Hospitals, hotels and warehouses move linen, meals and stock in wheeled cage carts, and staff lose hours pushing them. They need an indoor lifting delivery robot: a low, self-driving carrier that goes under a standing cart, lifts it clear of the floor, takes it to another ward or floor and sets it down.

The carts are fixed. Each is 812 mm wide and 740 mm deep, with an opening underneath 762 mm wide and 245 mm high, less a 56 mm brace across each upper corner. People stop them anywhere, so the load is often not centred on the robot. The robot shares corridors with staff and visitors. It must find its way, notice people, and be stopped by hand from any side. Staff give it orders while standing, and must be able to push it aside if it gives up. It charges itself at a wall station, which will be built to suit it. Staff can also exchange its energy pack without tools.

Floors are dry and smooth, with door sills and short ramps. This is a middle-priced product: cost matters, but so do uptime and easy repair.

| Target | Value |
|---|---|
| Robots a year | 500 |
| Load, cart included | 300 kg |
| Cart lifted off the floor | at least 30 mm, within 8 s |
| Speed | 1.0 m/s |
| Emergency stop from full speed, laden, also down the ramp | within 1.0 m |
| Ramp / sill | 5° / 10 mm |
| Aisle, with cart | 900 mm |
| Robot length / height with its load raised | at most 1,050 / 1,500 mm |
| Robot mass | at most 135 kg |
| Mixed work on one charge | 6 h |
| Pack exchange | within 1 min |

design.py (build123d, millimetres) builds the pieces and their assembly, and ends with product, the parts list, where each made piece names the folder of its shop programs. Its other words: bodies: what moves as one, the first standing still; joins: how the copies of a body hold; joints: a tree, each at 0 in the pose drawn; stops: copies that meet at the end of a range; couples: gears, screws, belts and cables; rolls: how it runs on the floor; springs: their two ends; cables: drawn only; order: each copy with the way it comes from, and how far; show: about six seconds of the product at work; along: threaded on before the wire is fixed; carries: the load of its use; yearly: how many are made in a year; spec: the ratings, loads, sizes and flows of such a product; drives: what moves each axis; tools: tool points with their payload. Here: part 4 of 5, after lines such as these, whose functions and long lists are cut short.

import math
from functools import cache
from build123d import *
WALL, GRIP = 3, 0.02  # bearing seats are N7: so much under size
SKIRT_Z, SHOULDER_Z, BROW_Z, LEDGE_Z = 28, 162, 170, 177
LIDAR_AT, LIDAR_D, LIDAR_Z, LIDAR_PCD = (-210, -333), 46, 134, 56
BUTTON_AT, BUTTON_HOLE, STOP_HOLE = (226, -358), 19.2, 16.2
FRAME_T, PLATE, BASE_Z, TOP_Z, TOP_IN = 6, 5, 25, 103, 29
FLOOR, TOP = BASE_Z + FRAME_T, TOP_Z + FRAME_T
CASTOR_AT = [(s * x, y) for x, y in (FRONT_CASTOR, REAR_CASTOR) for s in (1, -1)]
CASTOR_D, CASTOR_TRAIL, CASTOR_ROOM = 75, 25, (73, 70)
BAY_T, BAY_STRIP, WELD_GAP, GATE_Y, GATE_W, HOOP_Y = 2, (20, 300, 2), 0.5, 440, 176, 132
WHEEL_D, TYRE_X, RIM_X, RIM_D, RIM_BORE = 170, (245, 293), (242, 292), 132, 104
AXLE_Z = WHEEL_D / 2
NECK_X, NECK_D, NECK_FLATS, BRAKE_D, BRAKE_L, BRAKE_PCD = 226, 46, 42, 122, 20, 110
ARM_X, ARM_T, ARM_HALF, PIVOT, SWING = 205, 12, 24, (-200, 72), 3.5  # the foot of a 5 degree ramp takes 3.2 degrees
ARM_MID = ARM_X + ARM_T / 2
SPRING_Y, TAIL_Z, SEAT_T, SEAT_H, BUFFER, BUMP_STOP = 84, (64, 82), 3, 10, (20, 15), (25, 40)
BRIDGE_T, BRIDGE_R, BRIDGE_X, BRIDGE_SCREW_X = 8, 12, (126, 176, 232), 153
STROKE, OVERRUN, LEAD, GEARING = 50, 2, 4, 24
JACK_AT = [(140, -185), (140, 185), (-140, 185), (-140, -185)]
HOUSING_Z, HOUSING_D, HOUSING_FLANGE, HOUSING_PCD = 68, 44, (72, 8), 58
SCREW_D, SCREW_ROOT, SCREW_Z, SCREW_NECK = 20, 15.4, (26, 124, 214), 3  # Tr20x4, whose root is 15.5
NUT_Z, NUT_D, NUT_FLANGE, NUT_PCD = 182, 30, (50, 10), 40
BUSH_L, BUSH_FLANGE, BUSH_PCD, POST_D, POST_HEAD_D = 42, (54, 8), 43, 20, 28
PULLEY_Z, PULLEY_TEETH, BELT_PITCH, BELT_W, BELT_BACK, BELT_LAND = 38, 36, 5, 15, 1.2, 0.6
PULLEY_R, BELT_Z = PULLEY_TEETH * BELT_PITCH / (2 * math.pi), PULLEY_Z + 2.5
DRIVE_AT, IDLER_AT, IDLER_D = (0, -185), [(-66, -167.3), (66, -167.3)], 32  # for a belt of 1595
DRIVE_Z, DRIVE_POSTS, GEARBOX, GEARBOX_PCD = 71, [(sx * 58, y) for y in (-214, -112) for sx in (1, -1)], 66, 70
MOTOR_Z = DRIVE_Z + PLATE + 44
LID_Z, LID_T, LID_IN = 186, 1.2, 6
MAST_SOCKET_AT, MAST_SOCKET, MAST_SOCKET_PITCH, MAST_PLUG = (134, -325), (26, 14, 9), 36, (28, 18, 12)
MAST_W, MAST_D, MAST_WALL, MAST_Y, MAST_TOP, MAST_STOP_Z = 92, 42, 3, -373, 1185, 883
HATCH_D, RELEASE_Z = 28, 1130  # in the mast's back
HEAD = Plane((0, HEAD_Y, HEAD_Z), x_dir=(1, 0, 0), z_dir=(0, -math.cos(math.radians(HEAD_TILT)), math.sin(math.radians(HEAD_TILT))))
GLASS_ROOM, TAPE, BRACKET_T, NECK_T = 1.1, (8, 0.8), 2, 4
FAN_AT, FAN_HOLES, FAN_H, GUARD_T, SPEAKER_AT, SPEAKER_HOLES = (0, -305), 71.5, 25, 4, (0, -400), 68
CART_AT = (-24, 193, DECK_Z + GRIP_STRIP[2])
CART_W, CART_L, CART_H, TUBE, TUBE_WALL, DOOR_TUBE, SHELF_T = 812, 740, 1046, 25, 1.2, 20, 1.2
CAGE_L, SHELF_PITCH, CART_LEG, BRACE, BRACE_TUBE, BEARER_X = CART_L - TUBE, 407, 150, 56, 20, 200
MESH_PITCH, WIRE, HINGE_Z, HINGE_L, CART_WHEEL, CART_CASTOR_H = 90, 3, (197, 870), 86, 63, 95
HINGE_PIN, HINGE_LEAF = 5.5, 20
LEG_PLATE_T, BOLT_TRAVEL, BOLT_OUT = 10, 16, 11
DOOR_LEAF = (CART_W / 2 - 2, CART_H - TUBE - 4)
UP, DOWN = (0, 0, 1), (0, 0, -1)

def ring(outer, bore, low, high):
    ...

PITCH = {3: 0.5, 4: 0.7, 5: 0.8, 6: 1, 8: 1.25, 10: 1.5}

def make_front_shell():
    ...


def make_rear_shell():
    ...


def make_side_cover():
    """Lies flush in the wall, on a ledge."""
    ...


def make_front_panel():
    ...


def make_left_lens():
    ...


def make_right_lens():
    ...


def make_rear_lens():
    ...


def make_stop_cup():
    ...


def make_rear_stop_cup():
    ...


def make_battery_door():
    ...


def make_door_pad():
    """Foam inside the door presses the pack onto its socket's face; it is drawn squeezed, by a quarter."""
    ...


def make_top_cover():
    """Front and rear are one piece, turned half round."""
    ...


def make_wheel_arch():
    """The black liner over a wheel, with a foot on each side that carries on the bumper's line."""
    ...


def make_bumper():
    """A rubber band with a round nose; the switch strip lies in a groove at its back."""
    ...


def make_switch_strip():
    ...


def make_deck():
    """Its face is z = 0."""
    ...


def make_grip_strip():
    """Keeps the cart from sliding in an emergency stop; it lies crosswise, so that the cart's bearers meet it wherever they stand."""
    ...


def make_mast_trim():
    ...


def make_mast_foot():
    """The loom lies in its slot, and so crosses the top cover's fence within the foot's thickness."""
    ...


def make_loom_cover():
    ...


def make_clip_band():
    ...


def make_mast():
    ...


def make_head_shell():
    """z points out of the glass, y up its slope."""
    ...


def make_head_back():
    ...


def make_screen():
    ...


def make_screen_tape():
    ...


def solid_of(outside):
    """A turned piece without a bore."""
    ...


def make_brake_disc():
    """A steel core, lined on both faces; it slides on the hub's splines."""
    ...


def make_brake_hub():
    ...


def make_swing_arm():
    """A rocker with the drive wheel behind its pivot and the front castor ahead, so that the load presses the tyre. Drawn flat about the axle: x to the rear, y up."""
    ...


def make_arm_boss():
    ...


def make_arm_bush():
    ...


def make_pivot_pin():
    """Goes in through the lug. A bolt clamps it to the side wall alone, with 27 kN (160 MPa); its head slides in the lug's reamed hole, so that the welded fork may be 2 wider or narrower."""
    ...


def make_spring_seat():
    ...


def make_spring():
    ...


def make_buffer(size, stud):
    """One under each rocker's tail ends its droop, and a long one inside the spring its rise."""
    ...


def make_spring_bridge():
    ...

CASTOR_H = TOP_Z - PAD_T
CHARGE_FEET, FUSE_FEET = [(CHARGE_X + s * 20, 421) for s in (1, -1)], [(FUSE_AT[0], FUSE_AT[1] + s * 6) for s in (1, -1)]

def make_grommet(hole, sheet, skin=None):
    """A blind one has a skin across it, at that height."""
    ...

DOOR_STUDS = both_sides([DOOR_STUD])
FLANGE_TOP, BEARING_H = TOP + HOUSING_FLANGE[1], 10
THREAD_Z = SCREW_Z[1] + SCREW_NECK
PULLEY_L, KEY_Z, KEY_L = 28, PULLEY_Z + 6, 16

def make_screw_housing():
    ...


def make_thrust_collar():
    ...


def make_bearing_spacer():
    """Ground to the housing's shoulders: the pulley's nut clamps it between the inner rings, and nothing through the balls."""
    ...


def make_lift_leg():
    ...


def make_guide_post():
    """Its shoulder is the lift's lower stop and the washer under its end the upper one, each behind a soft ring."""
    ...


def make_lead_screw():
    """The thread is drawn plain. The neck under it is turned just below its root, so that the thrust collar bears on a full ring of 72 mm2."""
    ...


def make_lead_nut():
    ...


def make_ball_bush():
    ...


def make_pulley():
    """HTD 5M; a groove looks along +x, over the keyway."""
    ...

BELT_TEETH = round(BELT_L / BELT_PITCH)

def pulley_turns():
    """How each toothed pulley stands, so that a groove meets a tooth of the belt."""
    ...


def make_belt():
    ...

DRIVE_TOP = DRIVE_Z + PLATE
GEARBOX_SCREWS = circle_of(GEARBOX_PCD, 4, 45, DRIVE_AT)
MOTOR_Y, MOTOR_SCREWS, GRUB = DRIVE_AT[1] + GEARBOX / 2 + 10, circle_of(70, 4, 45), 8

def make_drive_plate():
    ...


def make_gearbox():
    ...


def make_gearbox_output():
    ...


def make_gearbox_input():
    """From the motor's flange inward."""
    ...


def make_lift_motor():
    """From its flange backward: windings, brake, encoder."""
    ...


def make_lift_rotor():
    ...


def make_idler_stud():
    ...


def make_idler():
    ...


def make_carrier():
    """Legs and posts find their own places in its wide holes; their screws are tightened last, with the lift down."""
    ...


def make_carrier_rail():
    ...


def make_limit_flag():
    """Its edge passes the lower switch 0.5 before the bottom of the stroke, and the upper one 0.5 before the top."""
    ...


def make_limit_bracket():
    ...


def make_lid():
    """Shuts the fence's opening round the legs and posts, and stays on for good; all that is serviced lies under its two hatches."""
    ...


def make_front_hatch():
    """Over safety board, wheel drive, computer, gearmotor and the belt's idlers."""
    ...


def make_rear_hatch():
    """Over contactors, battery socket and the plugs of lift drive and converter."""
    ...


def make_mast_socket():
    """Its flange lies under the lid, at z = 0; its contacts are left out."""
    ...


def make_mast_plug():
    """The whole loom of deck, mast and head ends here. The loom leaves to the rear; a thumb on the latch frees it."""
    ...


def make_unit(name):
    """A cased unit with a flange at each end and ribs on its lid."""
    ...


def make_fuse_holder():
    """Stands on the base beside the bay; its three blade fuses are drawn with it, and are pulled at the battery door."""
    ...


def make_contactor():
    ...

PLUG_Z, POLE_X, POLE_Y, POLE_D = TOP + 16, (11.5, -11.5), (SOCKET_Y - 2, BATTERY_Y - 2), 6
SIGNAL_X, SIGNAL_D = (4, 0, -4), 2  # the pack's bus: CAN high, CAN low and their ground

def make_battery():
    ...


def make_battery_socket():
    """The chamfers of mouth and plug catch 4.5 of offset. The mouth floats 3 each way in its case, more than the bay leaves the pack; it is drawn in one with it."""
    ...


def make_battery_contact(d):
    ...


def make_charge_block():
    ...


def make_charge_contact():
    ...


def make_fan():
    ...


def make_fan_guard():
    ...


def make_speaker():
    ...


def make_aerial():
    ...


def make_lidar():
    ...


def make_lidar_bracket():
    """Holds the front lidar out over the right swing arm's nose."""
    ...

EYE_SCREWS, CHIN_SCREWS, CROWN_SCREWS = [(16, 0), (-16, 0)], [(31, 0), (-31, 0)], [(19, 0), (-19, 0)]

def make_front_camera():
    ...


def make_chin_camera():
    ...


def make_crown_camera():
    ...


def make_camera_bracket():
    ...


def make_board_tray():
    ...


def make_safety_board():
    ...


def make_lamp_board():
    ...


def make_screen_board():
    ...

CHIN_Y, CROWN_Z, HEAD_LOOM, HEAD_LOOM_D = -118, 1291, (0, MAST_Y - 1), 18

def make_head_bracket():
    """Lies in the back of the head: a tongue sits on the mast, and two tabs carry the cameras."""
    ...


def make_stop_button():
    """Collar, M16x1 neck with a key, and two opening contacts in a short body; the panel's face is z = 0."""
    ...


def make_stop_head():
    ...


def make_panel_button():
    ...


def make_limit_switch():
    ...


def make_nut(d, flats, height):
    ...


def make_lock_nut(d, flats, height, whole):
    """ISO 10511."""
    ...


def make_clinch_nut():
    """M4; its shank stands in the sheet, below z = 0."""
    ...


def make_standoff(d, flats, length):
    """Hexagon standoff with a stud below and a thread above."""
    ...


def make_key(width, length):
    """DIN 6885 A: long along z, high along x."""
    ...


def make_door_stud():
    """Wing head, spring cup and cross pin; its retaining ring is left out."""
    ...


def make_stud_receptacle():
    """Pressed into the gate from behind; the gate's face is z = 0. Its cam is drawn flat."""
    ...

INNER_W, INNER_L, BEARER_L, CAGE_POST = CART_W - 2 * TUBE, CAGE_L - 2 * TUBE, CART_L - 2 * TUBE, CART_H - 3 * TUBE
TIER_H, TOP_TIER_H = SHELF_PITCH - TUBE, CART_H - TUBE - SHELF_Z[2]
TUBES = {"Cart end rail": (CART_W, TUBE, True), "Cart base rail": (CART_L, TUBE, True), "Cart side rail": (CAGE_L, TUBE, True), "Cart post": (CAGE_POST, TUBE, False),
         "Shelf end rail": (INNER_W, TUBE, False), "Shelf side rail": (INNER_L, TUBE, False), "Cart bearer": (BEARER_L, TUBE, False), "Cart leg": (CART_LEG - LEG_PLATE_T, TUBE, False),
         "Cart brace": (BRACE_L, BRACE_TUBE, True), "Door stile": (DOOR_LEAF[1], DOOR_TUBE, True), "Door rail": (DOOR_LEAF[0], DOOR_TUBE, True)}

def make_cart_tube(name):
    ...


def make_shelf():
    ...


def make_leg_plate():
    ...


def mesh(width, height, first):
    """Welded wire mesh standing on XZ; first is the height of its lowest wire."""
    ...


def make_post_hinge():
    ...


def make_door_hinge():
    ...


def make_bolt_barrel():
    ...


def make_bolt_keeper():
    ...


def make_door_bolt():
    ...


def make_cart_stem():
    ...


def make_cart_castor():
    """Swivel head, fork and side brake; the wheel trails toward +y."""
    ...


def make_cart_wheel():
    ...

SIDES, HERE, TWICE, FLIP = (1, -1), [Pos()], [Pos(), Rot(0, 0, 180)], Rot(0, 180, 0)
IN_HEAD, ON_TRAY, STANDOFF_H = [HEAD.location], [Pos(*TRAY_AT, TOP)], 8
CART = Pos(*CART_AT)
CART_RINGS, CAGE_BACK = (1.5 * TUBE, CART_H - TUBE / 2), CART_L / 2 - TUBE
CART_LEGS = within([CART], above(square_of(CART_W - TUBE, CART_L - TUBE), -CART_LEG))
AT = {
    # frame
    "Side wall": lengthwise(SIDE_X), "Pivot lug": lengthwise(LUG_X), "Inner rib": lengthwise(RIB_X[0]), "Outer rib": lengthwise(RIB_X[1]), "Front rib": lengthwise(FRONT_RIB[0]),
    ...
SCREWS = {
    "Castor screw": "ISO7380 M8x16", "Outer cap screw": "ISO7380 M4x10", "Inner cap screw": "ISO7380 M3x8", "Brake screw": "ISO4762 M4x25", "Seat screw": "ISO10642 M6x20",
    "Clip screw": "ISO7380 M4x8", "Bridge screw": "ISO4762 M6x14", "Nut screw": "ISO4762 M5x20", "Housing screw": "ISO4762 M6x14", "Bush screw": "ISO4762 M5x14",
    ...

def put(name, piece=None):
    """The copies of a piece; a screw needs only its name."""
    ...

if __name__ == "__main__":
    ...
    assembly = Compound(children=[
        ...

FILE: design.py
        *put("Brake disc", make_brake_disc()),  # Brake disc
        *put("Brake hub", make_brake_hub()),  # Brake hub
        *put("Brake screw"),  # Brake screw
        *put("Axle nut", make_nut(16, 24, 14.8)),  # Axle nut
        *put("Swing arm", make_swing_arm()),  # Swing arm
        *put("Arm boss", make_arm_boss()),  # Arm boss
        *put("Arm bush", make_arm_bush()),  # Arm bush
        *put("Pivot pin", make_pivot_pin()),  # Pivot pin
        *put("Pivot bolt"),  # Pivot bolt
        *put("Pivot nut", make_lock_nut(12, 18, 10.8, 14.4)),  # Pivot nut
        *put("Spring seat", make_spring_seat()),  # Spring seat
        *put("Seat screw"),  # Seat screw
        *put("Spring", make_spring()),  # Spring
        *put("Buffer", make_buffer(BUFFER, FRAME_T)),  # Buffer
        *put("Bump stop", make_buffer(BUMP_STOP, SEAT_H + BRIDGE_T)),  # Bump stop
        *put("Spring bridge", make_spring_bridge()),  # Spring bridge
        *put("Bridge screw"),  # Bridge screw
        *put("Screw housing", make_screw_housing()),  # Screw housing
        *put("Housing screw"),  # Housing screw
        *put("Lead screw", make_lead_screw()),  # Lead screw
        *put("Lead nut", make_lead_nut()),  # Lead nut
        *put("Nut screw"),  # Nut screw
        *put("Lift leg", make_lift_leg()),  # Lift leg
        *put("Thrust collar", make_thrust_collar()),  # Thrust collar
        *put("Bearing spacer", make_bearing_spacer()),  # Bearing spacer
        *put("Screw bearing core", ring(18.4, 12, 0, BEARING_H)),  # Screw bearing core
        *put("Screw bearing ring", ring(32, 19, 0, BEARING_H)),  # Screw bearing ring
        *put("Pulley spacer", ring(18, 12.1, PULLEY_Z + PULLEY_L, HOUSING_Z)),  # Pulley spacer
        *put("Pulley", make_pulley()),  # Pulley
        *put("Pulley key", make_key(4, KEY_L)),  # Pulley key
        *put("Pulley nut", make_lock_nut(10, 16, 8.4, 11.4)),  # Pulley nut
        *put("Belt", make_belt()),  # Belt
        *put("Ball bush", make_ball_bush()),  # Ball bush
        *put("Bush screw"),  # Bush screw
        *put("Guide post", make_guide_post()),  # Guide post
        *put("Stop ring", ring(POST_HEAD_D, POST_D - 0.5, 0, OVERRUN)),  # Stop ring
        *put("Stop washer", ring(POST_HEAD_D, 8.4, 0, 3)),  # Stop washer
        *put("Washer screw"),  # Washer screw
        *put("Drive post", make_standoff(6, 10, DRIVE_Z - FLOOR)),  # Drive post
        *put("Drive plate", make_drive_plate()),  # Drive plate
        *put("Drive plate screw"),  # Drive plate screw
        *put("Gearbox", make_gearbox()),  # Gearbox
        *put("Gearbox output", make_gearbox_output()),  # Gearbox output
        *put("Gearbox input", make_gearbox_input()),  # Gearbox input
        *put("Gearbox screw"),  # Gearbox screw
        *put("Lift motor", make_lift_motor()),  # Lift motor
        *put("Lift rotor", make_lift_rotor()),  # Lift rotor
        *put("Motor screw"),  # Motor screw
        *put("Set screw", solid_of([(3, -5), (4, -4.5), (4, 0)])),  # Set screw
        *put("Idler stud", make_idler_stud()),  # Idler stud
        *put("Idler", make_idler()),  # Idler
        *put("Idler nut", make_lock_nut(8, 13, 6.8, 9.2)),  # Idler nut
        *put("Carrier", make_carrier()),  # Carrier
        *put("Carrier rail", make_carrier_rail()),  # Carrier rail
        *put("Leg screw"),  # Leg screw
        *put("Post screw"),  # Post screw
        *put("Limit flag", make_limit_flag()),  # Limit flag
        *put("Flag screw"),  # Flag screw
        *put("Limit bracket", make_limit_bracket()),  # Limit bracket
        *put("Limit switch", make_limit_switch()),  # Limit switch
        *put("Switch nut", make_nut(8, 13, 4)),  # Switch nut
        *put("Lid", make_lid()),  # Lid
        *put("Lid post", make_standoff(4, 7, LID_Z - TOP)),  # Lid post
        *put("Lid screw"),  # Lid screw
        *put("Front hatch", make_front_hatch()),  # Front hatch
        *put("Rear hatch", make_rear_hatch()),  # Rear hatch
        *put("Hatch nut", make_clinch_nut()),  # Hatch nut
        *put("Hatch screw"),  # Hatch screw
        *put("Mast socket", make_mast_socket()),  # Mast socket
        *put("Mast socket screw"),  # Mast socket screw
        *put("Mast plug", make_mast_plug()),  # Mast plug
        *put("Computer", make_unit("computer")),  # Computer
        *put("Wheel drive", make_unit("wheel drive")),  # Wheel drive
        *put("Lift drive", make_unit("lift drive")),  # Lift drive
        *put("Converter", make_unit("converter")),  # Converter
        *put("Fuse holder", make_fuse_holder()),  # Fuse holder
        *put("Inertial unit", make_unit("inertial unit")),  # Inertial unit
        *put("Brake resistor", make_unit("brake resistor")),  # Brake resistor
        *put("Precharge resistor", make_unit("precharge resistor")),  # Precharge resistor
        *put("Contactor", make_contactor()),  # Contactor
        *put("Aerial", make_aerial()),  # Aerial
        *put("Unit screw"),  # Unit screw
        *put("Battery", make_battery()),  # Battery
        *put("Battery socket", make_battery_socket()),  # Battery socket
        *put("Battery contact", make_battery_contact(POLE_D)),  # Battery contact
        *put("Signal contact", make_battery_contact(SIGNAL_D)),  # Signal contact
        *put("Charge block", make_charge_block()),  # Charge block
        *put("Plus contact", make_charge_contact()),  # Plus contact
        *put("Minus contact", make_charge_contact()),  # Minus contact
        *put("Fan", make_fan()),  # Fan
        *put("Fan guard", make_fan_guard()),  # Fan guard
        *put("Fan screw"),  # Fan screw
        *put("Speaker", make_speaker()),  # Speaker
        *put("Floor screw"),  # Floor screw
        *put("Board tray", make_board_tray()),  # Board tray
        *put("Board standoff", ring(4.2, 3, 0, STANDOFF_H)),  # Board standoff
        *put("Safety board", make_safety_board()),  # Safety board
        *put("Board screw"),  # Board screw
        *put("Lidar", make_lidar()),  # Lidar
        *put("Lidar post", make_standoff(3, 5.5, LIDAR_Z - TOP)),  # Lidar post
        *put("Lidar bracket", make_lidar_bracket()),  # Lidar bracket
        *put("Lidar screw"),  # Lidar screw
        *put("Camera bracket", make_camera_bracket()),  # Camera bracket
        *put("Front camera", make_front_camera()),  # Front camera
        *put("Camera screw"),  # Camera screw
        *put("Pillar", make_standoff(4, 7, LEDGE_Z - WALL - TOP)),  # Pillar
        *put("Front shell", make_front_shell()),  # Front shell
        *put("Rear shell", make_rear_shell()),  # Rear shell
        *put("Side cover", make_side_cover()),  # Side cover
        *put("Front panel", make_front_panel()),  # Front panel
        *put("Left lens", make_left_lens()),  # Left lens
        *put("Right lens", make_right_lens()),  # Right lens
        *put("Rear lens", make_rear_lens()),  # Rear lens
        *put("Lamp board", make_lamp_board()),  # Lamp board
        *put("Lamp screw"),  # Lamp screw
        *put("Stop cup", make_stop_cup()),  # Stop cup
        *put("Rear stop cup", make_rear_stop_cup()),  # Rear stop cup
        *put("Stop button", make_stop_button()),  # Stop button
        *put("Stop head", make_stop_head()),  # Stop head
        *put("Stop nut", make_nut(16, 19, 4)),  # Stop nut
        *put("Switch strip", make_switch_strip()),  # Switch strip
        *put("Bumper", make_bumper()),  # Bumper
        *put("Wheel arch", make_wheel_arch()),  # Wheel arch
        *put("Arch screw"),  # Arch screw
        *put("Top cover", make_top_cover()),  # Top cover
        *put("Cover screw"),  # Cover screw
        *put("Panel button", make_panel_button()),  # Panel button
        *put("Button nut", make_nut(19, 23, 4)),  # Button nut
        *put("Release switch", make_panel_button()),  # Release switch
        *put("Cover plug", make_grommet(BUTTON_HOLE, WALL, WALL)),  # Cover plug
        *put("Battery door", make_battery_door()),  # Battery door
        *put("Door pad", make_door_pad()),  # Door pad
        *put("Door stud", make_door_stud()),  # Door stud
        *put("Stud receptacle", make_stud_receptacle()),  # Stud receptacle
        *put("Grip strip", make_grip_strip()),  # Grip strip
        *put("Deck", make_deck()),  # Deck
        *put("Deck screw"),  # Deck screw
        *put("Mast foot", make_mast_foot()),  # Mast foot
        *put("Foot screw"),  # Foot screw
        *put("Loom cover", make_loom_cover()),  # Loom cover
        *put("Loom cover screw"),  # Loom cover screw

        *put("Loom clip", make_clip_band()),  # Loom clip
        *put("Clip screw"),  # Clip screw
        *put("Mast trim", make_mast_trim()),  # Mast trim
        *put("Trim screw"),  # Trim screw
        *put("Mast", make_mast()),  # Mast
        *put("Mast screw"),  # Mast screw
        *put("Hatch plug", make_grommet(HATCH_D, MAST_WALL, MAST_WALL)),  # Hatch plug
        *put("Head bracket", make_head_bracket()),  # Head bracket
        *put("Head back", make_head_back()),  # Head back
        *put("Head shell", make_head_shell()),  # Head shell
        *put("Head screw"),  # Head screw
        *put("Head grommet", make_grommet(HEAD_LOOM_D, NECK_T)),  # Head grommet
        *put("Screen tape", make_screen_tape()),  # Screen tape
        *put("Screen", make_screen()),  # Screen
        *put("Screen board", make_screen_board()),  # Screen board
        *put("Chin camera", make_chin_camera()),  # Chin camera
        *put("Chin screw"),  # Chin screw
        *put("Crown camera", make_crown_camera()),  # Crown camera
        *put("Crown screw"),  # Crown screw
        *put("Crown window", solid_of([(37, 0), (36, 1.5), (31, 3)])),  # Crown window
        *put("Cart end rail", make_cart_tube("Cart end rail")),  # Cart end rail
        *put("Cart base rail", make_cart_tube("Cart base rail")),  # Cart base rail
        *put("Cart side rail", make_cart_tube("Cart side rail")),  # Cart side rail
        *put("Cart bearer", make_cart_tube("Cart bearer")),  # Cart bearer
        *put("Cart leg", make_cart_tube("Cart leg")),  # Cart leg
        *put("Cart brace", make_cart_tube("Cart brace")),  # Cart brace
        *put("Cart post", make_cart_tube("Cart post")),  # Cart post
        *put("Shelf end rail", make_cart_tube("Shelf end rail")),  # Shelf end rail
        *put("Shelf side rail", make_cart_tube("Shelf side rail")),  # Shelf side rail
        *put("Door stile", make_cart_tube("Door stile")),  # Door stile
        *put("Door rail", make_cart_tube("Door rail")),  # Door rail
        *put("Leg plate", make_leg_plate()),  # Leg plate
        *put("Shelf", make_shelf()),  # Shelf
        *put("Front mesh", mesh(INNER_W, TIER_H, 32)),  # Front mesh
        *put("Side mesh", mesh(INNER_L, TIER_H, 32)),  # Side mesh
        *put("Top front mesh", mesh(INNER_W, TOP_TIER_H, 36)),  # Top front mesh
        *put("Top side mesh", mesh(INNER_L, TOP_TIER_H, 36)),  # Top side mesh
        *put("Door mesh", mesh(DOOR_LEAF[0] - 2 * DOOR_TUBE, DOOR_LEAF[1] - 2 * DOOR_TUBE, 38)),  # Door mesh
        *put("Post hinge", make_post_hinge()),  # Post hinge
        *put("Door hinge", make_door_hinge()),  # Door hinge
        *put("Bolt barrel", make_bolt_barrel()),  # Bolt barrel
        *put("Bolt keeper", make_bolt_keeper()),  # Bolt keeper
        *put("Door bolt", make_door_bolt()),  # Door bolt
        *put("Cart stem", make_cart_stem()),  # Cart stem
        *put("Cart castor", make_cart_castor()),  # Cart castor
        *put("Cart wheel", make_cart_wheel()),  # Cart wheel
    ])


# ================================================================ The product
def every(*names):
    return [f"{name}-{k + 1}" for name in names for k in range(len(AT.get(name, HERE)))]


def share(k, of, *names):
    """The copies that belong to the k-th of several like stations, counted from 0."""
    return [copy for name in names for size in [len(every(name)) // of] for copy in every(name)[k * size:(k + 1) * size]]


def some(name, *numbers):
    return [f"{name}-{k}" for k in numbers]


def made(material, finish, *names, **more):
    return {name: {"folder": name.lower().replace(" ", "_"), "material": material, "finish": finish, **more} for name in names}


def bought(title, material, finish, grams, *threads, **more):
    return {"bought": title, "material": material, "finish": finish, "grams": grams, **({"threads": list(threads)} if threads else {}), **more}


def thread(male, d, start, end, pitch=None):
    return {"male": male, "d": d, "pitch": pitch or PITCH[d], "from": start, "to": end}


def tapped(d, points, low, high):
    return [thread(False, d, [x, y, low], [x, y, high]) for x, y in points]


def axial(male, d, low, high, pitch=None):
    return thread(male, d, [0, 0, low], [0, 0, high], pitch)


def standoff(d, length, material, grams):
    return bought(f"hexagon standoff M{d} x {length:g}, stud {max(d, 5)}", material, material, grams, axial(True, d, -max(d, 5), 0), axial(False, d, length - 2.5 * d, length))


STEEL, ALUMINIUM, CART_STEEL, BLACK = "mild steel S235", "aluminium 6061-T6", "stainless steel 304", "#1c1c1e paint"
HUB_MOTOR = "frameless outer-rotor hub motor 133 x 30, 48 V, 10 N m at 7 A, 30 N m at 21 A, Hall sensors"
WHEEL_BRAKE, ENCODER = f"thin spring-applied brake {BRAKE_D} x {BRAKE_L}, 32 N m, 24 V, with economiser: 28 W to open, 3.5 W to hold", "magnetic encoder ring and reader 52, 4096 steps, 5 V"
CASTOR, LEAD_SCREW = "twin-wheel swivel castor 75, polyurethane on steel hubs, forged fork, sealed races, plate 100 x 85, 300 kg", f"lead screw Tr{SCREW_D}x{LEAD} with machined end and flanged bronze nut"
GEAR_UNIT, SERVO = f"right-angle planetary gearbox {GEARING}:1, size 60, 25 N m, with machined shaft end", "brushless servo motor 48 V 200 W 3000 rpm, with encoder and 24 V spring brake"
SOCKET = "floating battery socket, 2 poles 60 V 60 A and 3 signal poles, keyed"
THRUST, IDLER_UNIT = "sealed angular contact ball bearing 7201, 12 x 32 x 10, 7.6 kN", "smooth belt idler 32 x 18 on two ball bearings, stud M8"
STOP, CHARGER, CART_CASTOR = "emergency stop switch M16, 30 mm mushroom, twist release, 2 NC, keyed, short body", "docking contact block with blocking diode and sense lead, 60 V 10 A", "swivel castor 63 x 30, stem M10 x 15, side brake, 100 kg"
MESH, HINGE, BOLT = "welded wire mesh 90 x 90 x 3, cut to size", "weld-on butt hinge 86 x 42", "weld-on drop bolt 8 x 69 with keeper"

PIECES = {
    **made(STEEL, BLACK, "Base plate", "Top plate", "Side wall", "Front wall", "Rear wall", "Pivot lug", "Arch tab", "Inner rib", "Outer rib", "Front rib", "Battery gate", "Battery hoop", "Battery bay", "Castor pad", "Castor seat",
           "Swing arm", "Arm boss", "Spring bridge", "Carrier", "Carrier rail", "Mast foot", "Loom cover"),
    **made(STEEL, "zinc steel", "Drive plate", "Limit flag", "Limit bracket", "Camera bracket", "Lidar bracket", "Head bracket"),
    **made(STEEL, "blackened steel", "Rim"),
    **made("steel C45", "blackened steel", "Axle", "Axle sleeve", "Pivot pin", "Thrust collar", "Bearing spacer"),
    **made("steel C45", "ground steel", "Guide post"),
    **made("spring steel", "blackened steel", "Spring"),
    **made(ALUMINIUM, "#2a2a2c anodised aluminium", "Outer cap", "Inner cap", "Lift leg", "Screw housing"),
    **made(ALUMINIUM, "aluminium", "Spring seat"),
    **made("aluminium 5052-H32", "aluminium", "Board tray"),
    **made("aluminium 5052-H32", BLACK, "Lid", "Front hatch", "Rear hatch"),
    **made(ALUMINIUM, "#8e8f91 paint", "Deck", "Mast trim"),
    **made("aluminium 6063-T6", "#525355 paint", "Mast"),
    **made("ABS", "#d2d3d5 paint", "Front shell", "Rear shell", "Side cover", "Battery door", "Head shell", "Head back"),
    **made("ABS", "#2b2b2d plastic", "Top cover", "Wheel arch", "Front panel"),
    **made("ABS", "#f2d522 plastic", "Stop cup", "Rear stop cup"),
    **made("PC", "#1fd8ea plastic", "Left lens", "Right lens", "Rear lens"),
    **made("rubber EPDM", "#333335 rubber", "Bumper"),
    **made("rubber NR", "#2a2a2b rubber", "Tyre"),
    **made("PA6", "#1c1c1e plastic", "Skid"),
    **made("FR4", "green", "Safety board", "Lamp board"),
    **made(CART_STEEL, "stainless steel", *TUBES, "Leg plate", "Shelf"),
    **{name: {"bought": standard} for name, standard in SCREWS.items()},
    **{name: {"bought": SCREWS[name], "finish": "stainless steel"} for name in ("Deck screw", "Trim screw", "Cover screw", "Arch screw", "Outer cap screw")},
    **{name: {"bought": standard} for name, standard in (("Axle nut", "ISO4032 M16x1.5"), ("Pivot nut", "ISO7040 M12"), ("Pulley nut", "ISO10511 M10x1"), ("Switch nut", "ISO4035 M8x1"), ("Idler nut", "ISO7040 M8"), ("Board standoff", "STANDOFF M3x8"), ("Hatch nut", "CLINCH M4"), ("Set screw", "ISO4026 M4x5"))},
    **{f"{name} {part}": {"bought": f"BEARING {number}"} for name, number in (("Inner bearing", 6004), ("Outer bearing", 6002)) for part in ("core", "ring")},
    "Castor plate": bought(CASTOR, "steel", "zinc steel", 500),
    "Castor fork": bought(CASTOR, "steel", "zinc steel", 380),
    "Castor wheels": bought(CASTOR, "polyurethane", "#303032 rubber", 560),
    "Stator": bought(HUB_MOTOR, "electrical steel and copper", "copper", 1950),
    "Magnet ring": bought(HUB_MOTOR, "neodymium magnets", "nickel", 260),
    "Stator key": bought("parallel key DIN6885 A 6 x 6 x 18", "steel C45", "steel", 5),
    "Encoder ring": bought(ENCODER, "steel", "blackened steel", 30), "Encoder reader": bought(ENCODER, "PA6", "black plastic", 6),
    "Wheel seal": bought("shaft seal 25 x 35 x 7, NBR", "rubber", "black rubber", 5),
    "Wheel brake": bought(WHEEL_BRAKE, "steel", "zinc steel", 1130), "Brake disc": bought(WHEEL_BRAKE, "steel", "brown", 105),
    "Brake hub": bought("splined steel hub for a 32 N m brake, 24 teeth, bore 46 S7 with two flats", "steel C45", "blackened steel", 62),
    "Arm bush": bought("flanged sintered bush 20 x 26 x 15, flange 32 x 3, with its s7 oversize", "sintered bronze", "bronze", 28),
    "Buffer": bought("rubber buffer 20 x 15, stud M6 cut to 6", "rubber", "black rubber", 9, axial(True, 6, -FRAME_T, 0)),
    "Bump stop": bought("rubber buffer 25 x 40, stud M6 x 18", "rubber", "black rubber", 30, axial(True, 6, -SEAT_H - BRIDGE_T, 0)),
    "Lead screw": bought(LEAD_SCREW, "steel C45", "bright steel", 260, axial(True, SCREW_D, THREAD_Z, SCREW_Z[2], LEAD), axial(True, 10, SCREW_Z[0], PULLEY_Z + 0.5, 1)),
    "Lead nut": bought(LEAD_SCREW, "bronze", "bronze", 200, axial(False, SCREW_D, NUT_Z, NUT_Z + 28, LEAD)),
    "Screw bearing core": bought(THRUST, "bearing steel 100Cr6", "ground steel", 11), "Screw bearing ring": bought(THRUST, "bearing steel 100Cr6", "ground steel", 26),
    "Pulley spacer": bought("shim ring DIN988 12 x 18 x 2", "steel", "steel", 2),
    "Pulley": bought(f"timing pulley HTD 5M, {PULLEY_TEETH} teeth, 15 mm belt, bore 12, keyway", "aluminium 6061", "aluminium", 150),
    "Pulley key": bought("parallel key DIN6885 A 4 x 4 x 16", "steel C45", "steel", 2),
    "Belt": bought(f"high-performance timing belt HTD 5M, 15 wide, 420 N working pull, endless, {BELT_TEETH * BELT_PITCH} long, {BELT_TEETH} teeth", "rubber", "black rubber", 85),
    "Ball bush": bought("self-aligning linear ball bush 20 x 32 x 42, 0.5 degrees, flanged, with wipers, 882 N", "bearing steel", "ground steel", 180),
    "Stop ring": bought("buffer ring 19.5 x 28 x 2, 90 Shore A", "rubber", "black rubber", 1),
    "Stop washer": bought("thick washer 8.4 x 28 x 3", "steel", "zinc steel", 13),
    "Drive post": standoff(6, DRIVE_Z - FLOOR, "zinc steel", 25), "Pillar": standoff(4, LEDGE_Z - WALL - TOP, "zinc steel", 21), "Lidar post": standoff(3, LIDAR_Z - TOP, "brass", 5),
    "Lid post": standoff(4, LID_Z - TOP, "zinc steel", 25),
    "Gearbox": bought(GEAR_UNIT, "aluminium", "aluminium", 1450, *tapped(5, GEARBOX_SCREWS, DRIVE_TOP, DRIVE_TOP + 12), *[thread(False, 4, [u, MOTOR_Y, MOTOR_Z + v], [u, MOTOR_Y - 10, MOTOR_Z + v]) for u, v in MOTOR_SCREWS]),
    "Gearbox output": bought(GEAR_UNIT, "steel", "bright steel", 190, axial(True, 10, SCREW_Z[0], PULLEY_Z + 0.5, 1)), "Gearbox input": bought(GEAR_UNIT, "steel", "bright steel", 45, thread(False, 4, [0, -12, -GRUB], [0, -7, -GRUB])),
    "Lift motor": bought(SERVO, "aluminium", "black paint", 1100), "Lift rotor": bought(SERVO, "steel", "bright steel", 400),
    "Idler stud": bought(IDLER_UNIT, "steel", "zinc steel", 45, axial(True, 8, DRIVE_Z + 2, DRIVE_TOP + 12)), "Idler": bought(IDLER_UNIT, "steel", "bright steel", 80),
    "Limit switch": bought("inductive limit switch M8, 3 mm, 24 V, PNP", "brass", "nickel", 15, axial(True, 8, -36, -2, 1)),
    "Computer": bought("navigation computer, ARM, Linux, 24 V 15 W, with Wi-Fi, 4G and long-range radio", "aluminium", "#404348 paint", 900),
    "Wheel drive": bought("dual servo drive 48 V, 2 x 10 A, 2 x 30 A peak, 24 V logic supply, CAN, safe torque off, brake chopper and brake output", "aluminium", "black paint", 480),
    "Lift drive": bought("servo drive 48 V 6 A, 18 A peak, 24 V logic supply, CAN, safe torque off, brake output", "aluminium", "black paint", 280),
    "Converter": bought("DC-DC converter 48 V to 24 V 6 A, 12 V 3 A and 5 V 3 A, remote on with 30 s off delay", "aluminium", "aluminium", 320),
    "Fuse holder": bought("fuse holder with mini blade fuses 58 V: 30 A main, 10 A charge, 5 A converter", "PA6", "black plastic", 55, *tapped(4, FUSE_FEET, FLOOR, FLOOR + 10)),
    "Inertial unit": bought("inertial unit, 6 axes, 5 V, USB", "aluminium", "#b04020 paint", 35),
    "Brake resistor": bought("braking resistor 5 ohm 100 W, aluminium case", "aluminium", "#c8a030 paint", 110),
    "Contactor": bought("DC contactor 50 A 80 V, coil 24 V 2 W, with mirror contact", "PA6", "black plastic", 150),
    "Precharge resistor": bought("resistor 47 ohm 25 W, aluminium case", "aluminium", "#c8a030 paint", 22),
    "Aerial": bought("stub aerial, 50 ohm, stud M6", "ABS", "black plastic", 10, axial(True, 6, -FRAME_T, 0)),
    "Battery": bought("lithium battery pack 48 V 20 Ah, 13S4P, with protection board, thermistor and fuel gauge on CAN, in a keyed case with a handle", "aluminium", "#30343a paint", 5000),
    "Battery socket": bought(SOCKET, "PA6", "#d06010 plastic", 50), "Battery contact": bought(SOCKET, "copper", "nickel", 6), "Signal contact": bought(SOCKET, "copper", "nickel", 0.7),
    "Bay strip": bought("nylon wear strip, 20 x 2, cut to 300", "PA6", "white plastic", 14),
    "Grip strip": bought("self-adhesive rubber strip 30 x 2, 60 Shore A, cut to 580", "rubber", "black rubber", 42),
    "Loom grommet": bought("grommet for a 20 hole in 6 mm plate", "rubber", "black rubber", 1.5), "Head grommet": bought("grommet for an 18 hole in 4 mm plate", "rubber", "black rubber", 1),
    "Mast socket": bought("panel socket, 16 poles, 5 A, keyed", "PA6", "black plastic", 14, *tapped(3, [(s * MAST_SOCKET_PITCH / 2, 0) for s in SIDES], -5, 0)),
    "Mast plug": bought("right-angle plug, 16 poles, 5 A, keyed, with thumb latch and strain relief", "PA6", "black plastic", 12),
    "Cover plug": bought("blind grommet for a 19 hole in a 3 mm wall", "rubber", "black rubber", 1.5), "Loom clip": bought("nylon P-clip 10 mm, 10 wide, M4, black", "PA6", "black plastic", 0.85),
    "Lead seal": bought("silicone sealant", "silicone rubber", "grey rubber", 0.1), "Floor plug": bought("blind grommet for a 70 hole in 6 mm plate", "rubber", "black rubber", 11),
    "Hatch plug": bought("blind grommet for a 28 hole in a 3 mm wall", "rubber", "#525355 rubber", 2.5), "Screen tape": bought("double-sided foam tape 8 x 0.8", "foam", "black foam", 3),
    "Charge block": bought(CHARGER, "PA6", "black plastic", 120, *tapped(4, CHARGE_FEET, FLOOR, FLOOR + 10)),
    **dict.fromkeys(("Plus contact", "Minus contact"), bought(CHARGER, "copper", "nickel", 7)),
    "Fan": bought("fan 80 x 25, 24 V 2 W", "PBT", "black plastic", 80), "Fan guard": bought("finger guard for an 80 fan, 4 thick", "ABS", "black plastic", 12),
    "Speaker": bought("speaker 56 mm, 4 ohm 5 W", "steel", "black paint", 110, *tapped(4, [(s * SPEAKER_HOLES / 2, 0) for s in SIDES], 0, 8)),
    "Lidar": bought("2D lidar 360 degrees, 25 m, 12 V 3 W", "PC", "#111113 plastic", 170),
    "Front camera": bought("stereo depth camera 58 x 20, USB, 5 V 2 W", "aluminium", "#151517 paint", 35, *tapped(3, EYE_SCREWS, 0, 7)),
    "Chin camera": bought("stereo depth camera 72 x 18, USB, 5 V 2 W", "aluminium", "#151517 paint", 30),
    "Crown camera": bought("infrared mapping camera, USB, 5 V 1 W", "PC", "black plastic", 20),
    "Crown window": bought("infrared filter glass 37 x 3", "glass", "#202024 plastic", 7),
    "Screen": bought("touch screen 10.1 inch, 1280 x 800, with cover glass, 4 W", "glass", "#0c0c0e plastic", 420),
    "Screen board": bought("Android board with USB hub, 24 V 10 W", "FR4", "green", 90),
    "Stop button": bought(STOP, "PA6", "#b82a2a plastic", 12, axial(True, 16, -10, 0, 1)), "Stop head": bought(STOP, "PA6", "#e0403c plastic", 6),
    "Stop nut": bought("panel nut M16 x 1", "PA6", "grey plastic", 2, axial(False, 16, 0, 4, 1)),
    "Panel button": bought("latching panel push button 19 mm, 2 NO, 60 V 1 A", "PA6", "#c8282a plastic", 14, axial(True, 19, -12, 0, 1)),
    "Release switch": bought("momentary panel push button 19 mm, flush, spring return, 1 changeover, 24 V 3 A", "PA6", "black plastic", 14, axial(True, 19, -12, 0, 1)),
    "Button nut": bought("panel nut M19 x 1", "brass", "nickel", 5, axial(False, 19, 0, 4, 1)),
    "Switch strip": bought("pressure-sensitive switch strip 10 x 2, four wires, 24 V, trips at 20 N", "rubber", "black rubber", 35),
    "Door stud": bought("captive quarter-turn stud with wing head and spring cup", "stainless steel", "stainless steel", 11),
    "Stud receptacle": bought("knurled press-in receptacle for a quarter-turn stud, 12 hole", "steel", "zinc steel", 7), "Door pad": bought("self-adhesive foam pad 12 x 60, squeezed from 10 thick", "foam", "black foam", 1),
    **{name: bought(MESH, CART_STEEL, "stainless steel", grams) for name, grams in (("Front mesh", 340), ("Side mesh", 300), ("Top front mesh", 155), ("Top side mesh", 135), ("Door mesh", 440))},
    **{name: bought(unit, CART_STEEL, "stainless steel", grams) for name, unit, grams in (("Post hinge", HINGE, 65), ("Door hinge", HINGE, 40), ("Bolt barrel", BOLT, 37), ("Bolt keeper", BOLT, 12), ("Door bolt", BOLT, 29))},
    "Cart stem": bought(CART_CASTOR, "steel", "chrome", 110, axial(True, 10, 0, 15)), "Cart castor": bought(CART_CASTOR, "steel", "chrome", 180), "Cart wheel": bought(CART_CASTOR, "rubber", "black rubber", 110),
}

HANDS, FOUR = ("left", "right"), range(4)
ON_ARM = ("Swing arm", "Arm boss", "Arm bush", "Axle", "Axle sleeve", "Lead seal", "Axle nut", "Stator", "Stator key", "Encoder reader", "Inner bearing core", "Outer bearing core", "Wheel brake", "Brake screw", "Castor pad", "Seat screw")
ON_WHEEL = ("Rim", "Magnet ring", "Tyre", "Outer cap", "Inner cap", "Encoder ring", "Wheel seal", "Brake disc", "Brake hub", "Inner bearing ring", "Outer bearing ring", "Outer cap screw", "Inner cap screw")
ON_SHAFT = ("Pulley", "Pulley key", "Pulley nut")
BODIES = {
    "frame": ["Base plate-1"],
    **{f"{hand} arm": share(k, 2, *ON_ARM) + share(k, 4, "Spring seat", "Castor plate", "Castor screw") for k, hand in enumerate(HANDS)},
    **{f"{hand} wheel": share(k, 2, *ON_WHEEL) for k, hand in enumerate(HANDS)},
    "deck": every("Lead nut", "Nut screw", "Lift leg", "Guide post", "Stop ring", "Stop washer", "Washer screw", "Carrier", "Carrier rail", "Leg screw", "Post screw", "Limit flag", "Flag screw", "Deck", "Deck screw",
                  "Mast foot", "Foot screw", "Loom cover", "Loom cover screw", "Clip screw", "Mast trim", "Trim screw", "Mast", "Mast screw", "Hatch plug", "Head bracket", "Head back", "Head shell", "Head screw", "Head grommet", "Screen tape", "Screen", "Screen board", "Chin camera", "Chin screw",
                  "Crown camera", "Crown screw", "Crown window", "Loom clip", "Release switch", "Grip strip") + ["Button nut-2"] + share(1, 2, "Board standoff", "Board screw") + share(2, 3, "Stop button", "Stop head", "Stop nut"),
    **{f"screw {k + 1}": share(k, 4, "Lead screw", "Thrust collar", "Bearing spacer", "Screw bearing core", "Pulley spacer") + share(k, 5, *ON_SHAFT) for k in FOUR},
    "drive pulley": ["Gearbox output-1", *share(4, 5, *ON_SHAFT)],
    "lift rotor": ["Lift rotor-1", "Gearbox input-1", "Set screw-1"],
    **{f"idler {k}": some("Idler", k) for k in (1, 2)},
    **{f"castor {k + 1}": some("Castor fork", k + 1) for k in FOUR},
    **{f"castor wheel {k + 1}": some("Castor wheels", k + 1) for k in FOUR},
    "cart": every(*[name for name in TUBES if not name.startswith("Door")], "Leg plate", "Shelf", "Front mesh", "Side mesh", "Top front mesh", "Top side mesh", "Post hinge", "Bolt keeper", "Cart stem"),
    **{f"cart door {k + 1}": share(k, 2, "Door stile", "Door rail", "Door mesh", "Door hinge", "Bolt barrel") for k in (0, 1)},
    **{f"door bolt {k}": some("Door bolt", k) for k in (1, 2)},
    **{f"cart {part} {k + 1}": some(f"Cart {part}", k + 1) for part in ("castor", "wheel") for k in FOUR},
}


def joined(how, firsts, seconds):
    """Pairs the copies in turn; a single one meets all the others."""
    count = max(len(firsts), len(seconds))
    return [[firsts[k * len(firsts) // count], seconds[k * len(seconds) // count], how] for k in range(count)]


def alike(how, *pairs):
    return [join for a, b in pairs for join in joined(how, every(a), every(b))]


def mitres(ends, sides):
    return [[a, b, "weld"] for a in ends for b in sides]


JOINS = [
    # Every screw and plain nut in metal is set with thread-locker, which has no join here
    # MIG welds
    *alike("weld", *[(plate, name) for plate in ("Base plate", "Top plate") for name in ("Side wall", "Front wall", "Rear wall", "Pivot lug", "Inner rib", "Outer rib", "Front rib")],
           ("Base plate", "Arch tab"), ("Base plate", "Battery gate"), *[("Top plate", name) for name in ("Battery bay", "Battery hoop", "Castor seat")],
           *[("Rear wall", name) for name in ("Side wall", "Battery bay", "Inner rib", "Outer rib", "Castor seat")], ("Front wall", "Side wall"), ("Front wall", "Front rib"), ("Battery gate", "Battery bay"),
           ("Inner rib", "Castor seat"), ("Outer rib", "Castor seat"), ("Swing arm", "Arm boss"), ("Swing arm", "Castor pad"), ("Carrier", "Carrier rail")),
    *alike("press", ("Arm boss", "Arm bush"), ("Axle", "Stator"), ("Inner cap", "Inner bearing ring"), ("Outer cap", "Outer bearing ring"), ("Inner cap", "Wheel seal"), ("Inner cap", "Brake hub"),
           ("Screw housing", "Screw bearing ring"), ("Battery gate", "Stud receptacle"), ("Lid", "Hatch nut")),
    *alike("snap", ("Mast socket", "Mast plug")),
    # a push fit (j6)
    *alike("press", ("Lead screw", "Screw bearing core")),
    # the contacts come moulded into their bought housings
    *alike("press", ("Charge block", "Plus contact"), ("Charge block", "Minus contact"), ("Battery socket", "Battery contact"), ("Battery socket", "Signal contact")),
    *joined("press", ["Board tray-1", "Head bracket-1"], every("Board standoff")),
    *joined("press", 2 * every("Guide post"), every("Stop ring")),
    *alike("glue", ("Rim", "Magnet ring"), ("Rim", "Tyre"), ("Outer cap", "Encoder ring"), ("Stator", "Encoder reader"), ("Front shell", "Front panel"), ("Front shell", "Left lens"), ("Front shell", "Right lens"),
           ("Rear shell", "Rear lens"), ("Head shell", "Screen tape"), ("Screen tape", "Screen"), ("Axle", "Lead seal"), ("Head shell", "Crown window"),
           ("Front shell", "Stop cup"), ("Rear shell", "Rear stop cup"), ("Rear shell", "Side cover"), ("Battery door", "Door pad"), ("Battery bay", "Bay strip"), ("Deck", "Grip strip")),
    *[join for name in ("Switch strip", "Bumper") for join in joined("glue", every("Front shell", "Rear shell"), every(name))],
    # the cart: TIG welds
    *mitres(share(0, 3, "Cart end rail"), every("Cart base rail") + some("Cart bearer", 3, 4)),
    *[join for k in (0, 1) for join in mitres(share(k + 1, 3, "Cart end rail"), share(k, 2, "Cart side rail")) + mitres(share(k, 2, "Door stile"), share(k, 2, "Door rail"))],
    *alike("weld", ("Cart base rail", "Cart leg"), ("Cart leg", "Leg plate"), ("Cart leg", "Cart brace")),
    *joined("weld", some("Cart bearer", 1, 2), every("Cart leg")), *joined("weld", every("Cart base rail"), some("Cart side rail", 1, 2)),
    *[join for k in (0, 1) for join in joined("weld", share(k, 2, "Cart side rail"), every("Cart post")) + joined("weld", share(k, 2, "Shelf side rail"), every("Cart post"))
      + joined("weld", share(k, 2, "Shelf end rail"), some("Cart post", 2, 4, 1, 3))],
    *joined("weld", every("Shelf"), some("Cart end rail", 3, 4) + every("Shelf end rail")), *joined("weld", every("Shelf"), some("Cart side rail", 1, 2) + every("Shelf side rail")),
    # each wire of a mesh is tacked at both ends, and each brace and leg to all that it meets; one seam of each is listed
    *joined("weld", every("Front mesh", "Top front mesh"), ["Cart end rail-3", *some("Shelf end rail", 1, 3)]),
    *joined("weld", every("Side mesh", "Top side mesh"), some("Cart side rail", 1, 2) + every("Shelf side rail")),
    *alike("weld", ("Door mesh", "Door stile")), *joined("weld", some("Cart post", 1, 3), every("Post hinge")), *joined("weld", some("Door stile", 1, 4), every("Door hinge")),
    *joined("weld", some("Door stile", 2, 3), every("Bolt barrel")), *joined("weld", ["Cart end rail-2"], every("Bolt keeper")),
]


def hinge(name, on_body, at, axis, moves=None, **more):
    return {"name": name, "type": "hinge", "on": on_body, "moves": moves or name, "at": list(at), "axis": list(axis), **more}


CART_GAP = CART_LEG + CART_CASTOR_H - (CART_AT[2] - STROKE)
DOOR_SWING = 180 + round(2 * math.degrees(math.atan((HINGE_PIN - 2) / HINGE_LEAF)), 1)
JOINTS = [
    {"name": "lift", "type": "slide", "on": "frame", "moves": "deck", "at": [0, 0, TOP + BUSH_L / 2], "axis": UP, "range": [-STROKE, 0]},
    *[hinge(f"{hand} suspension", "frame", (s * ARM_MID, *PIVOT), (1, 0, 0), f"{hand} arm", range=[-SWING, SWING]) for hand, s in zip(HANDS, SIDES)],
    *[hinge(f"{hand} wheel", f"{hand} arm", (s * sum(TYRE_X) / 2, 0, AXLE_Z), (1, 0, 0)) for hand, s in zip(HANDS, SIDES)],
    *[hinge(f"screw {k + 1}", "frame", (*JACK_AT[k], HOUSING_Z), UP) for k in FOUR],
    hinge("drive pulley", "frame", (*DRIVE_AT, DRIVE_TOP), UP),
    hinge("lift rotor", "frame", (0, MOTOR_Y + 40, MOTOR_Z), (0, 1, 0)),
    *[hinge(f"idler {k + 1}", "frame", (*at, BELT_Z + BELT_W / 2), UP) for k, at in enumerate(IDLER_AT)],
    *[hinge(f"castor {k + 1}", body, (*CASTOR_AT[k], CASTOR_H - 9), UP) for k, body in enumerate(("left arm", "right arm", "frame", "frame"))],
    *[hinge(f"castor wheel {k + 1}", f"castor {k + 1}", (x, y + CASTOR_TRAIL, CASTOR_D / 2), (1, 0, 0)) for k, (x, y) in enumerate(CASTOR_AT)],
    # the cart only rests on the deck: in use it is set on the floor and the robot drives out
    {"name": "cart", "type": "slide", "on": "deck", "moves": "cart", "at": list(CART_AT), "axis": UP, "range": [0, 250], "loose": True},
    *[hinge(f"cart door {k + 1}", "cart", (CART * Pos(s * (CART_W / 2 + HINGE_PIN), CAGE_BACK, HINGE_Z[0])).position, (0, 0, -s), range=[0, DOOR_SWING], after={f"door bolt {k + 1}": BOLT_TRAVEL}, holds_by="hand") for k, s in enumerate(SIDES)],
    *[{"name": f"door bolt {k}", "type": "slide", "on": f"cart door {k}", "moves": f"door bolt {k}", "at": list((at * Pos(12, BOLT_OUT)).position), "axis": UP, "range": [0, BOLT_TRAVEL], "holds_by": "hand"}
      for k, at in enumerate(AT["Door bolt"], 1)],
    *[hinge(f"cart castor {k + 1}", "cart", (CART_LEGS[k] * Pos(0, 0, -15)).position, UP) for k in FOUR],
    *[hinge(f"cart wheel {k + 1}", f"cart castor {k + 1}", AT["Cart wheel"][k].position, (1, 0, 0)) for k in FOUR],
]
COUPLES = [
    *[{"follows": f"screw {k}", "drive": "lift", "ratio": -360 / LEAD, "between": [f"Lead screw-{k}", f"Lead nut-{k}"], "unit": True} for k in (1, 2, 3, 4)],
    *[{"follows": name, "drive": "screw 1", "between": [f"Pulley-{k}", "Pulley-1"], "belt": "Belt-1"} for k, name in enumerate(("screw 2", "screw 3", "screw 4", "drive pulley"), 2)],
    *[{"follows": f"idler {k}", "drive": "screw 1", "between": [f"Idler-{k}", "Pulley-1"], "belt": "Belt-1", "crossed": True} for k in (1, 2)],
    {"follows": "lift rotor", "drive": "drive pulley", "ratio": GEARING, "between": ["Gearbox input-1", "Gearbox output-1"], "unit": True},
]


def step(copies, way=None, travel=None):
    return {"put": copies, **({"from": list(way), "travel": travel} if way else {})}


def aside(name, steps, way, travel):
    """A group that is built on the bench, and the step that brings it in."""
    return [{"group": name, "steps": steps}, step([f"@{name}"], way, travel)]


def wheel_steps(k, s):
    """A hub motor."""
    mine, out, inward, hand = lambda *names: share(k, 2, *names), (s, 0, 0), (-s, 0, 0), HANDS[k]
    rotor = [step(mine("Rim")), step(mine("Magnet ring"), inward, 60), step(mine("Tyre"), out, 60)]
    inner = [step(mine("Inner cap")), step(mine("Inner bearing core", "Inner bearing ring"), out, 30), step(mine("Wheel seal"), inward, 20), step(mine("Brake hub"), inward, 20)]
    outer = [step(mine("Outer cap")), step(mine("Outer bearing core", "Outer bearing ring"), inward, 20), step(mine("Encoder ring"), inward, 20)]
    return [step(mine("Axle")), {"put": mine("Lead seal"), "in_place": "poured"}, step(mine("Stator key"), UP, 20), step(mine("Stator"), out, 60), step(mine("Encoder reader"), out, 30), *aside(f"{hand} inner cap", inner, inward, 80), step(mine("Axle sleeve"), inward, 60),
            *aside(f"{hand} rotor", rotor, out, 70), step(mine("Inner cap screw"), inward, 25), *aside(f"{hand} outer cap", outer, out, 30), step(mine("Outer cap screw"), out, 25)]


def arm_steps(k, s):
    """A swing arm slides in from the front, between the frame's plates; pin, brake and hub motor follow from the side."""
    mine, out, inward, hand = lambda *names: share(k, 2, *names), (s, 0, 0), (-s, 0, 0), HANDS[k]
    arm = [step(mine("Swing arm")), step(mine("Arm boss"), out, 50), step(mine("Castor pad"), DOWN, 30), step(mine("Arm bush")[:1], out, 25), step(mine("Arm bush")[1:], inward, 25),
           step(some("Spring seat", k + 1), UP, 20), step(mine("Seat screw"), UP, 25)]
    bridge = [step(mine("Spring bridge")), step(some("Spring seat", k + 3), DOWN, 20), step(mine("Bump stop"), DOWN, 25)]
    return [{"group": f"{hand} swing arm", "steps": arm}, {"put": [f"@{hand} swing arm"], "path": [[0, 0, -16], [0, -560, 0]]},
            step(mine("Pivot pin"), out, 150), step(mine("Pivot bolt"), out, 150), {"put": mine("Pivot nut"), "path": [[-s * 110, 0, 0], [0, 0, 100]]}, {"put": mine("Buffer"), "path": [[0, 0, 6.5], [s * 130, 0, 0]]},
            step(mine("Wheel brake", "Brake disc"), out, 110), step(mine("Brake screw"), out, 110),
            *aside(f"{hand} hub motor", wheel_steps(k, s), out, 130), {"put": mine("Axle nut"), "path": [[-s * 130, 0, 0], [0, 0, 100]]},
            step(mine("Spring"), UP, 100), *aside(f"{hand} bridge", bridge, UP, 60)]


def key_step(k):
    turn = math.radians(pulley_turns()[k])
    return step(some("Pulley key", k + 1), (math.cos(turn), math.sin(turn), 0), 10)


def jack_steps(k):
    """A lift screw with its leg and bearings."""
    mine = lambda *names: share(k, 4, *names)
    lower, upper = (share(2 * k + n, 8, "Screw bearing core", "Screw bearing ring") for n in (0, 1))
    housing = [step(mine("Screw housing")), step(lower, DOWN, 20), step(mine("Bearing spacer"), UP, 50), step(upper, UP, 20)]
    return [step(mine("Lead screw", "Lead nut")), step(mine("Lift leg"), UP, 40), step(mine("Nut screw"), DOWN, 25), step(mine("Thrust collar"), DOWN, 100),
            *aside(f"housing {k + 1}", housing, DOWN, 100), step(mine("Pulley spacer"), DOWN, 45), key_step(k)]


def shell_steps(k):
    """A shell with its lamps, stop button and bumper; 0 is the front."""
    end, mine = 2 * k - 1, lambda *names: share(k, 2, *names)
    steps = [step([("Front shell-1", "Rear shell-1")[k]]), step(["Side cover-1"], (-1, 0, 0), 20) if k else step(["Front panel-1"], (0, -1, 0), 50)]
    for n, (s, lens_copy) in enumerate(zip(SIDES, every("Rear lens") if k else every("Left lens", "Right lens"))):
        steps += [step([lens_copy], (s, end, 0), 50), step(share(2 * k + n, 4, "Lamp board"), (-s, -end, 0), 30), step(share(2 * k + n, 4, "Lamp screw"), (-s, -end, 0), 20)]
    return [*steps, step([("Stop cup-1", "Rear stop cup-1")[k]], (-end, end, 0), 40), step(share(k, 3, "Stop button", "Stop head"), (-end, end, 0), 60), step(some("Stop nut", k + 1), (end, -end, 0), 40),
            step(mine("Switch strip"), (0, end, 0), 330), step(mine("Bumper"), (0, end, 0), 330)]


def tier_steps(k):
    meshes = share(k, 2, "Front mesh", "Side mesh") if k < 2 else every("Top front mesh", "Top side mesh")
    rails = [step(share(k - 1, 2, name), UP, CART_H) for name in ("Shelf end rail", "Shelf side rail")] if k else []
    return [*rails, step(some("Shelf", k + 1), UP, CART_H), step(meshes, UP, CART_H)]


def door_steps(k):
    return [step(share(k, 2, "Door stile")), step(share(k, 2, "Door rail"), AFT, 30), step(share(k, 2, "Door mesh"), AFT, 30)]


FORE, AFT, FACING, CHIN_WAY = (0, -1, 0), (0, 1, 0), tuple(HEAD.z_dir), tuple(-HEAD.y_dir)
BEHIND = tuple(-HEAD.z_dir)
GEARMOTOR = [step(["Drive plate-1"]), step(every("Gearbox", "Gearbox output", "Gearbox input"), UP, 60), step(every("Gearbox screw"), DOWN, 20), step(every("Lift motor", "Lift rotor"), AFT, 50),
             step(every("Motor screw"), AFT, 140), step(["Set screw-1"], UP, 40), key_step(4), step(["Pulley-5"], DOWN, 45), step(["Pulley nut-5"], DOWN, 15), step(every("Idler stud", "Idler"), DOWN, 30), step(every("Idler nut"), UP, 20)]
HEAD_INSIDE = [step(["Head bracket-1"]), step(["Head grommet-1"], UP, 8), step(share(1, 2, "Board standoff"), BEHIND, 15), step(["Screen board-1"], FACING, 60), step(share(1, 2, "Board screw"), FACING, 15),
               step(["Chin camera-1"], CHIN_WAY, 20), step(every("Chin screw"), CHIN_WAY, 20), step(["Crown camera-1"], UP, 30), step(every("Crown screw"), UP, 15)]

DECK_AND_MAST = [step(["Deck-1"]), step(every("Grip strip"), UP, 10), step(["Mast foot-1"], DOWN, 20), step(some("Deck screw", 1, 2, 3, 4), UP, 25), step(["Mast trim-1"], UP, 10), step(every("Trim screw"), UP, 15), step(["Mast-1"], UP, 30),
                 step(every("Foot screw"), DOWN, 25), step(["Loom cover-1"], DOWN, 15), step(every("Loom cover screw"), DOWN, 15), step(share(2, 3, "Stop button", "Stop head"), FORE, 40),
                 step(["Stop nut-3"], AFT, 50), step(["Hatch plug-1"], AFT, 10), step(["Release switch-1"], AFT, 40), {"put": ["Button nut-2"], "path": [[0, -26, 0], [0, 0, 80]]},
                 step(["Loom clip-1"], DOWN, 20), step(["Clip screw-1"], DOWN, 15),
                 step(["Head back-1"], UP, 200), *aside("head inside", HEAD_INSIDE, FACING, 80),
                 step(every("Mast screw"), UP, 20), *aside("head", [step(["Head shell-1"]), step(["Screen tape-1"], FACING, 20), step(["Screen-1"], FACING, 20), step(["Crown window-1"], UP, 10)], FACING, 80), step(every("Head screw"), BEHIND, 20)]
CAGE = [step(some("Cart end rail", 1, 2)), step(every("Cart base rail") + some("Cart bearer", 3, 4), UP, 40), step(every("Cart leg"), DOWN, 20), step(every("Leg plate"), DOWN, 20),
        step(some("Cart bearer", 1, 2) + every("Cart brace"), DOWN, 150), step(some("Cart end rail", 3, 4), UP, 30), step(some("Cart side rail", 1, 2), UP, 30), step(every("Cart post"), UP, 30),
        *[s for k in range(3) for s in tier_steps(k)], step(some("Cart end rail", 5, 6), UP, 30), step(some("Cart side rail", 3, 4), UP, 30),
        *[s for k in (0, 1) for s in aside(f"door {k + 1}", door_steps(k), AFT, 40)], *[step(share(k, 2, "Post hinge", "Door hinge"), (s, 0, 0), 20) for k, s in enumerate(SIDES)],
        *[step(share(k, 2, "Bolt barrel", "Bolt keeper", "Door bolt"), AFT, 20) for k in (0, 1)], step(every("Cart stem", "Cart castor", "Cart wheel"), DOWN, 30)]
OVER_WHEELS = some("Castor screw", 11, 15)
ORDER = [
    step(["Base plate-1"]), step(every("Side wall", "Pivot lug", "Arch tab", "Inner rib", "Outer rib", "Front rib", "Battery gate"), UP, 90), step(every("Front wall", "Rear wall"), UP, 90), step(["Battery bay-1"], UP, 110),
    *aside("top", [step(["Top plate-1"]), step(every("Castor seat"), DOWN, 20), step(["Battery hoop-1"], UP, 20)], UP, 30),
    {"put": every("Stud receptacle"), "path": [[0, -9.2, 0], [0, 0, 70]]}, step(every("Loom grommet"), UP, 15), step(every("Bay strip"), UP, 110),
    *[item for k, s in enumerate(SIDES) for item in arm_steps(k, s)],
    step(every("Castor plate", "Castor fork", "Castor wheels"), DOWN, 100), step([copy for copy in every("Castor screw") if copy not in OVER_WHEELS], DOWN, 100),
    {**step(OVER_WHEELS, DOWN, 100), "aside": dict.fromkeys(some("Castor wheels", 3, 4), [0, -2 * CASTOR_TRAIL, 0])},  # the rear castors are swivelled half round for their last screws
    step(every("Skid"), DOWN, 30), step(every("Skid screw"), DOWN, 30),
    step(every("Bridge screw"), UP, 20),
    *[item for k in FOUR for item in aside(f"jack {k + 1}", jack_steps(k), UP, 100)], step(every("Housing screw"), UP, 25),
    step(some("Pulley", 1, 2, 3, 4), DOWN, 60), step(some("Pulley nut", 1, 2, 3, 4), DOWN, 20),
    step(every("Drive post", "Inertial unit", "Brake resistor", "Fan"), UP, 100), step(["Fan guard-1"], UP, 80), step(every("Unit screw")[:4] + every("Fan screw"), UP, 100),
    # the endless belt is laid slack on the base before the jacks go in, and only worked onto its pulleys here
    *aside("gearmotor", GEARMOTOR, UP, 100), {"put": ["Belt-1"], "in_place": "threaded"}, step(every("Drive plate screw"), UP, 50), step(every("Floor plug"), DOWN, 15),
    step(every("Ball bush"), UP, 20), step(every("Bush screw"), UP, 50),
    *[item for k in FOUR for item in aside(f"post {k + 1}", [step(some("Guide post", k + 1)), step(some("Stop ring", k + 5), DOWN, 110)], UP, 70)], step(some("Stop ring", 1, 2, 3, 4), DOWN, 90), step(every("Stop washer"), DOWN, 90), step(every("Washer screw"), DOWN, 100),
    step(["Speaker-1"], FORE, 100), {"put": ["Fuse holder-1"], "path": [[0, -9, 0], [26, 0, 0], [0, 70, 0]]},
    *aside("charger", [step(["Charge block-1"]), step(every("Plus contact", "Minus contact"), AFT, 20)], AFT, 70), step(every("Floor screw"), DOWN, 20),
    *aside("tray", [step(["Board tray-1"]), step(share(0, 2, "Board standoff"), DOWN, 15)], UP, 80),
    *[item for k in (0, 1) for item in aside(f"eye {k + 1}", [step(some("Camera bracket", k + 1)), step(some("Front camera", k + 1), FORE, 20), step(share(k, 2, "Camera screw"), AFT, 15)], UP, 40)],
    *aside("socket", [step(["Battery socket-1"]), step(every("Battery contact", "Signal contact"), AFT, 30)], UP, 60),
    step(every("Computer", "Wheel drive", "Lift drive", "Converter", "Precharge resistor", "Contactor", "Limit bracket", "Aerial", "Lidar post", "Lidar bracket", "Pillar", "Lid post"), UP, 60), step(every("Unit screw")[4:], UP, 90),
    step(every("Limit switch"), (1, 0, 0), 50), step(some("Switch nut", 1, 2), (1, 0, 0), 15), {"put": some("Switch nut", 3, 4), "path": [[-26, 0, 0], [0, 0, 120]]},
    step(every("Safety board", "Lidar"), UP, 60), step(share(0, 2, "Board screw") + every("Lidar screw"), UP, 90),
    *aside("lid", [step(["Lid-1"]), step(every("Hatch nut", "Mast socket"), DOWN, 15), step(every("Mast socket screw"), UP, 15)], UP, 90), step(every("Lid screw"), UP, 20),
    *aside("carrier", [step(["Carrier-1"]), step(every("Carrier rail", "Limit flag"), DOWN, 20), step(every("Flag screw"), DOWN, 15)], UP, 100), step(every("Leg screw", "Post screw"), UP, 25),
    *aside("front", shell_steps(0), FORE, 420), *aside("rear", shell_steps(1), AFT, 420),
    *[step(copies, (s, 0, 0), 80) for k, s in enumerate(SIDES) for copies in (some("Wheel arch", k + 1), share(k, 2, "Arch screw"))],
    *aside("front cover", [step(["Top cover-1"]), step(["Panel button-1"], UP, 40), step(["Button nut-1"], DOWN, 40)], UP, 130),
    *aside("rear cover", [step(["Top cover-2"]), step(["Cover plug-1"], UP, 10)], UP, 130),
    step(every("Cover screw"), UP, 20),
    # the leads of lamps, buttons and bumpers are plugged in through the open hatches; the deck's loom comes with it, and is plugged in through the gap under the raised deck
    step(every("Front hatch", "Rear hatch"), UP, 100), step(every("Hatch screw"), UP, 100),
    *aside("deck and mast", DECK_AND_MAST, UP, 30), step(every("Deck screw")[4:], UP, 25), {"put": ["Mast plug-1"], "path": [[0, 0, 30], [0, -150, 0]]},
    step(["Battery-1"], AFT, 360), *aside("battery door", [step(["Battery door-1"]), step(every("Door pad"), FORE, 15)], AFT, 30),
    *[{**step([copy], AFT, 30), "turn": {"at": [x, GATE_Y, z], "axis": AFT, "angle": 90}} for copy, (x, z) in zip(every("Door stud"), DOOR_STUDS)],
    *aside("cage", CAGE, AFT, 700),
]

# ================================================================ Cables
def lead(d, finish, *way):
    """A cable through corner points, each rounded to three diameters, or to a radius that follows its z. A point lies on the frame unless a body's name stands before it."""
    body, marks = "frame", []
    for item in way:
        if isinstance(item, str):
            body = item
        else:
            marks.append((body, Vector(*tuple(item)[:3]), max([3.1 * d, *tuple(item)[3:]])))
    runs = [(b - a).normalized() for (_, a, _), (_, b, _) in zip(marks, marks[1:])]
    through = [(*marks[0][:2], runs[0])]
    for (body, at, radius), come, go in zip(marks[1:], runs, runs[1:]):
        reach = max(radius * math.tan(math.radians(come.get_angle(go)) / 2), d)
        through += [(body, at - come * reach, come), (body, at + go * reach, go)]
    through.append((*marks[-1][:2], runs[-1]))
    return {"d": d, "finish": finish, "through": [[body, [round(v, 2) for v in at], [round(v, 4) for v in heading]] for body, at, heading in through]}
